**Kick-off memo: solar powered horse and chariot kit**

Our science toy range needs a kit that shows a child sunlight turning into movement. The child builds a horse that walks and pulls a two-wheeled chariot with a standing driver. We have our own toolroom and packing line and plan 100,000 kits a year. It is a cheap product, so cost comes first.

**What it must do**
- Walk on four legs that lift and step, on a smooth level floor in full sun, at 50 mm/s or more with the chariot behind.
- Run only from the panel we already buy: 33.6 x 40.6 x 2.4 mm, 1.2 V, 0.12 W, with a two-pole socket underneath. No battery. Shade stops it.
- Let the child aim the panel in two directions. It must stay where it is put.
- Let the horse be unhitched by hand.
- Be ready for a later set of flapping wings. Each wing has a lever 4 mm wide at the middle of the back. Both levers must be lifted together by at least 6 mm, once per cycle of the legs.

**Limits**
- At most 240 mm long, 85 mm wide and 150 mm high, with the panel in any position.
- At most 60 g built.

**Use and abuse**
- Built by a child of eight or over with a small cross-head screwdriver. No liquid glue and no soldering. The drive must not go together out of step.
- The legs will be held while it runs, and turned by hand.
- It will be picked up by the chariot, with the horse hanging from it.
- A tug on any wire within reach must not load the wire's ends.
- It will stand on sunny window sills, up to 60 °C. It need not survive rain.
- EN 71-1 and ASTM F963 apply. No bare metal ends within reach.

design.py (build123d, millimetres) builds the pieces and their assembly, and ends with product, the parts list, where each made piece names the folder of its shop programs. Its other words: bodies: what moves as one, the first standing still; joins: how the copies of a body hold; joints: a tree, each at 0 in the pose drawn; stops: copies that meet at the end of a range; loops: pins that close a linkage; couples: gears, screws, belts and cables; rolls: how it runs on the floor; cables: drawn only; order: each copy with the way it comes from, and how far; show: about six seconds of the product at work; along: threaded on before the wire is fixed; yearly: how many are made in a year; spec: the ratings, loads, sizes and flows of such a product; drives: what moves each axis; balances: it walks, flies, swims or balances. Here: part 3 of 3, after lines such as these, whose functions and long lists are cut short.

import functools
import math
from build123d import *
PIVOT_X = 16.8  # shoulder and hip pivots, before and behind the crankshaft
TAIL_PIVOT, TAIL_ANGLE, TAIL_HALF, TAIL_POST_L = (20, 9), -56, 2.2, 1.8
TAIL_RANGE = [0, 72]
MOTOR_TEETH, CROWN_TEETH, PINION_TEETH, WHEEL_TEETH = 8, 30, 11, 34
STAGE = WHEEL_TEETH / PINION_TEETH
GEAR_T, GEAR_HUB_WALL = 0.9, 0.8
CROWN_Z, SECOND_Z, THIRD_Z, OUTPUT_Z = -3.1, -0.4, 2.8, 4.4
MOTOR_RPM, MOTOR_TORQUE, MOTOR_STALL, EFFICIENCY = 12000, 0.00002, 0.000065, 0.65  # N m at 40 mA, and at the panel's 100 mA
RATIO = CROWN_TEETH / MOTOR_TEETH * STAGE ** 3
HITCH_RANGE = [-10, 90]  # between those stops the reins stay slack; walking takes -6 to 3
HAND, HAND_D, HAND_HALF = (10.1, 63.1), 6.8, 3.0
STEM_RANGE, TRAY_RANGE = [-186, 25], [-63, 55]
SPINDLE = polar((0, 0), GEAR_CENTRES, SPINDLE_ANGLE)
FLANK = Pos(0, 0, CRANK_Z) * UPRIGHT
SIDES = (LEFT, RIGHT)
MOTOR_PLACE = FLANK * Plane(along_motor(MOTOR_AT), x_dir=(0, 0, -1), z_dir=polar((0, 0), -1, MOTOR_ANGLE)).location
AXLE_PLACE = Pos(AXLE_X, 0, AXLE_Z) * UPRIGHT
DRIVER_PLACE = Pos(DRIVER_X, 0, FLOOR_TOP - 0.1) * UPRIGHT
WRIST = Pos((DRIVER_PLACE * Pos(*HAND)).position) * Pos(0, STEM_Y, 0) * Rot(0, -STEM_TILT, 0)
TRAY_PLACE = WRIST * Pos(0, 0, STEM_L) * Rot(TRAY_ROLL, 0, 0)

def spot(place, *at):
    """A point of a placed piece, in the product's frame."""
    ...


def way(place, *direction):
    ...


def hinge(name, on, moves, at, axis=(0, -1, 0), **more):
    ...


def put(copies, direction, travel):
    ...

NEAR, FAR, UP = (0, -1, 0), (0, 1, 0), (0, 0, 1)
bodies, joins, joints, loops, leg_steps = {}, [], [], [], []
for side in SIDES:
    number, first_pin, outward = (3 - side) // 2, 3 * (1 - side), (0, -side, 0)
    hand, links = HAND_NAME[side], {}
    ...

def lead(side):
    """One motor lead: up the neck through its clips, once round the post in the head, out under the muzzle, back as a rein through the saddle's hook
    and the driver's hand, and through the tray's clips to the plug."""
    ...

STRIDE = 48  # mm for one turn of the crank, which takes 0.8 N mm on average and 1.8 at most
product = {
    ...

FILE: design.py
    "joints": [
        hinge("crank", "horse", "crank", spot(FLANK, 0, 0)),
        hinge("third gear", "horse", "third gear", spot(FLANK, *SPINDLE, THIRD_Z)),
        hinge("second gear", "horse", "second gear", spot(FLANK, 0, 0, SECOND_Z)),
        hinge("crown gear", "horse", "crown gear", spot(FLANK, *SPINDLE, CROWN_Z + GEAR_T)),
        hinge("rotor", "horse", "rotor", spot(MOTOR_PLACE, 0, 0), way(MOTOR_PLACE, 0, 0, 1)),
        *joints,
        hinge("tail", "horse", "tail", spot(FLANK, *TAIL_PIVOT), range=TAIL_RANGE, holds_by="hand"),
        hinge("hitch", "horse", "chariot", spot(FLANK, -PIVOT_X, 0), range=HITCH_RANGE, holds_by="hand", lifted=True),  # a free pivot: on the ground, the wheels carry the chariot
        hinge("wheels", "chariot", "wheels", spot(AXLE_PLACE, 0, 0)),
        hinge("stem", "chariot", "stem", spot(DRIVER_PLACE, *HAND), range=STEM_RANGE, holds_by=["Stem-1", "Driver-1"]),
        hinge("tray", "stem", "tray", spot(TRAY_PLACE, 0, 0), way(TRAY_PLACE, 1, 0, 0), range=TRAY_RANGE, holds_by=["Stem-1", "Tray-1"]),
    ],
    "stops": [*({"joint": "hitch", "at": end, "between": ["Shaft left-1", "Hitch sleeve-1"]} for end in HITCH_RANGE),
              {"joint": "tail", "at": TAIL_RANGE[0], "between": ["Tail left-1", "Body left-1"]}],
    "loops": loops,
    "couples": [
        {"follows": "third gear", "drive": "crank", "ratio": -STAGE, "between": ["Third gear-1", "Output gear-1"]},
        {"follows": "second gear", "drive": "third gear", "ratio": -STAGE, "between": ["Second gear-1", "Third gear-1"]},
        {"follows": "crown gear", "drive": "second gear", "ratio": -STAGE, "between": ["Crown gear-1", "Second gear-1"]},
        {"follows": "rotor", "drive": "crown gear", "ratio": -CROWN_TEETH / MOTOR_TEETH, "between": ["Motor pinion-1", "Crown gear-1"]},
    ],
    "drives": [{"joint": "crank", "by": ["Motor can-1", "Motor rotor-1"], "rated": round(MOTOR_TORQUE * RATIO * EFFICIENCY, 4), "peak": round(MOTOR_STALL * RATIO * EFFICIENCY, 4),
                "speed": round(MOTOR_RPM * 6 / RATIO), "brake": False}],
    "rolls": {"along": [-1, 0, 0], "wheels": [["wheels", "Tyre-1"], ["wheels", "Tyre-2"]]},
    "balances": True,  # it walks, and so lifts its hooves; it also stands without power
    # Supply: one rail, 1.2 V and 100 mA at most, from the solar panel's socket.
    # The motor (40 mA) hangs straight on it by its two leads and the keyed plug; the panel limits the stall current.
    # There is no driver, brake, encoder, sensor or switch: shade, or pulling the plug, stops the horse.
    "cables": [lead(side) for side in SIDES],
    "order": [
        {"put": ["Body right-1"]},
        put("Spindle-1", NEAR, 16), put("Crown gear-1", NEAR, 14), put("Second gear-1", NEAR, 14),
        {"group": "motor", "steps": [{"put": ["Motor can-1", "Motor rotor-1"]}, put("Motor pinion-1", way(MOTOR_PLACE, 0, 0, 1), 5)]},
        put("@motor", NEAR, 14), put("Third gear-1", NEAR, 10),
        {"group": "geared shaft", "steps": [{"put": ["Crankshaft-1"]}, put("Output gear-1", NEAR, 12)]},
        put("@geared shaft", NEAR, 26), put("Saddle-1", NEAR, 16),
        {"group": "tail", "steps": [{"put": ["Tail right-1"]}, put("Tail left-1", NEAR, 5)]},
        put("@tail", NEAR, 10), put("Body left-1", NEAR, 16), put(["Screw-1", "Screw-2"], FAR, 14),
        put("Crank cam left-1", NEAR, 14), put("Crank cam right-1", FAR, 14),
        *leg_steps,
        put("Shaft right-1", FAR, 12), put("Shaft left-1", NEAR, 12), put("Screw-3", FAR, 12),
        {"group": "near wheel", "steps": [{"put": ["Wheel-1"]}, put("Tyre-1", NEAR, 8), put("Axle-1", FAR, 10)]},
        {"group": "far wheel", "steps": [{"put": ["Wheel-2"]}, put("Tyre-2", FAR, 8)]},
        {"group": "cart", "steps": [{"put": ["Floor-1"]}, put("Side left-1", NEAR, 8), put("Side right-1", FAR, 8), put("@near wheel", NEAR, 72), put("@far wheel", FAR, 10)]},
        put("@cart", UP, 24), put("Driver-1", UP, 8), put("Stem-1", FAR, 10),
        {"group": "solar module", "steps": [{"put": ["Tray-1"]}, put(["Sponge-1", "Sponge-2"], way(TRAY_PLACE, 0, 0, 1), 5), put(["Solar panel-1", "Solar cells-1"], way(TRAY_PLACE, 0, 0, 1), 10)]},
        put("@solar module", way(WRIST, 0, 0, 1), 8), put("Plug-1", way(TRAY_PLACE, 0, 0, -1), 6),
    ],
    "show": [
        {"move": {"stem": -30, "tray": 20}, "seconds": 1.2},
        {"move": {"crank": 1080, "roll": 3 * STRIDE}, "seconds": 4, "steady": True},
        {"move": {"stem": 0, "tray": 0, "tail": 30}, "seconds": 1},
        {"move": {"tail": 0}, "seconds": 0.4},
    ],
    # The crank's load is the stalled motor's; a hand on the legs turns the train backward.
    "spec": {"size": [196, 75, 121], "grams": 48, "volts": 1.2, "watts": 0.12, "loads": [{"joint": "crank", "newton_metres": round(MOTOR_STALL * RATIO, 4)}]},
}
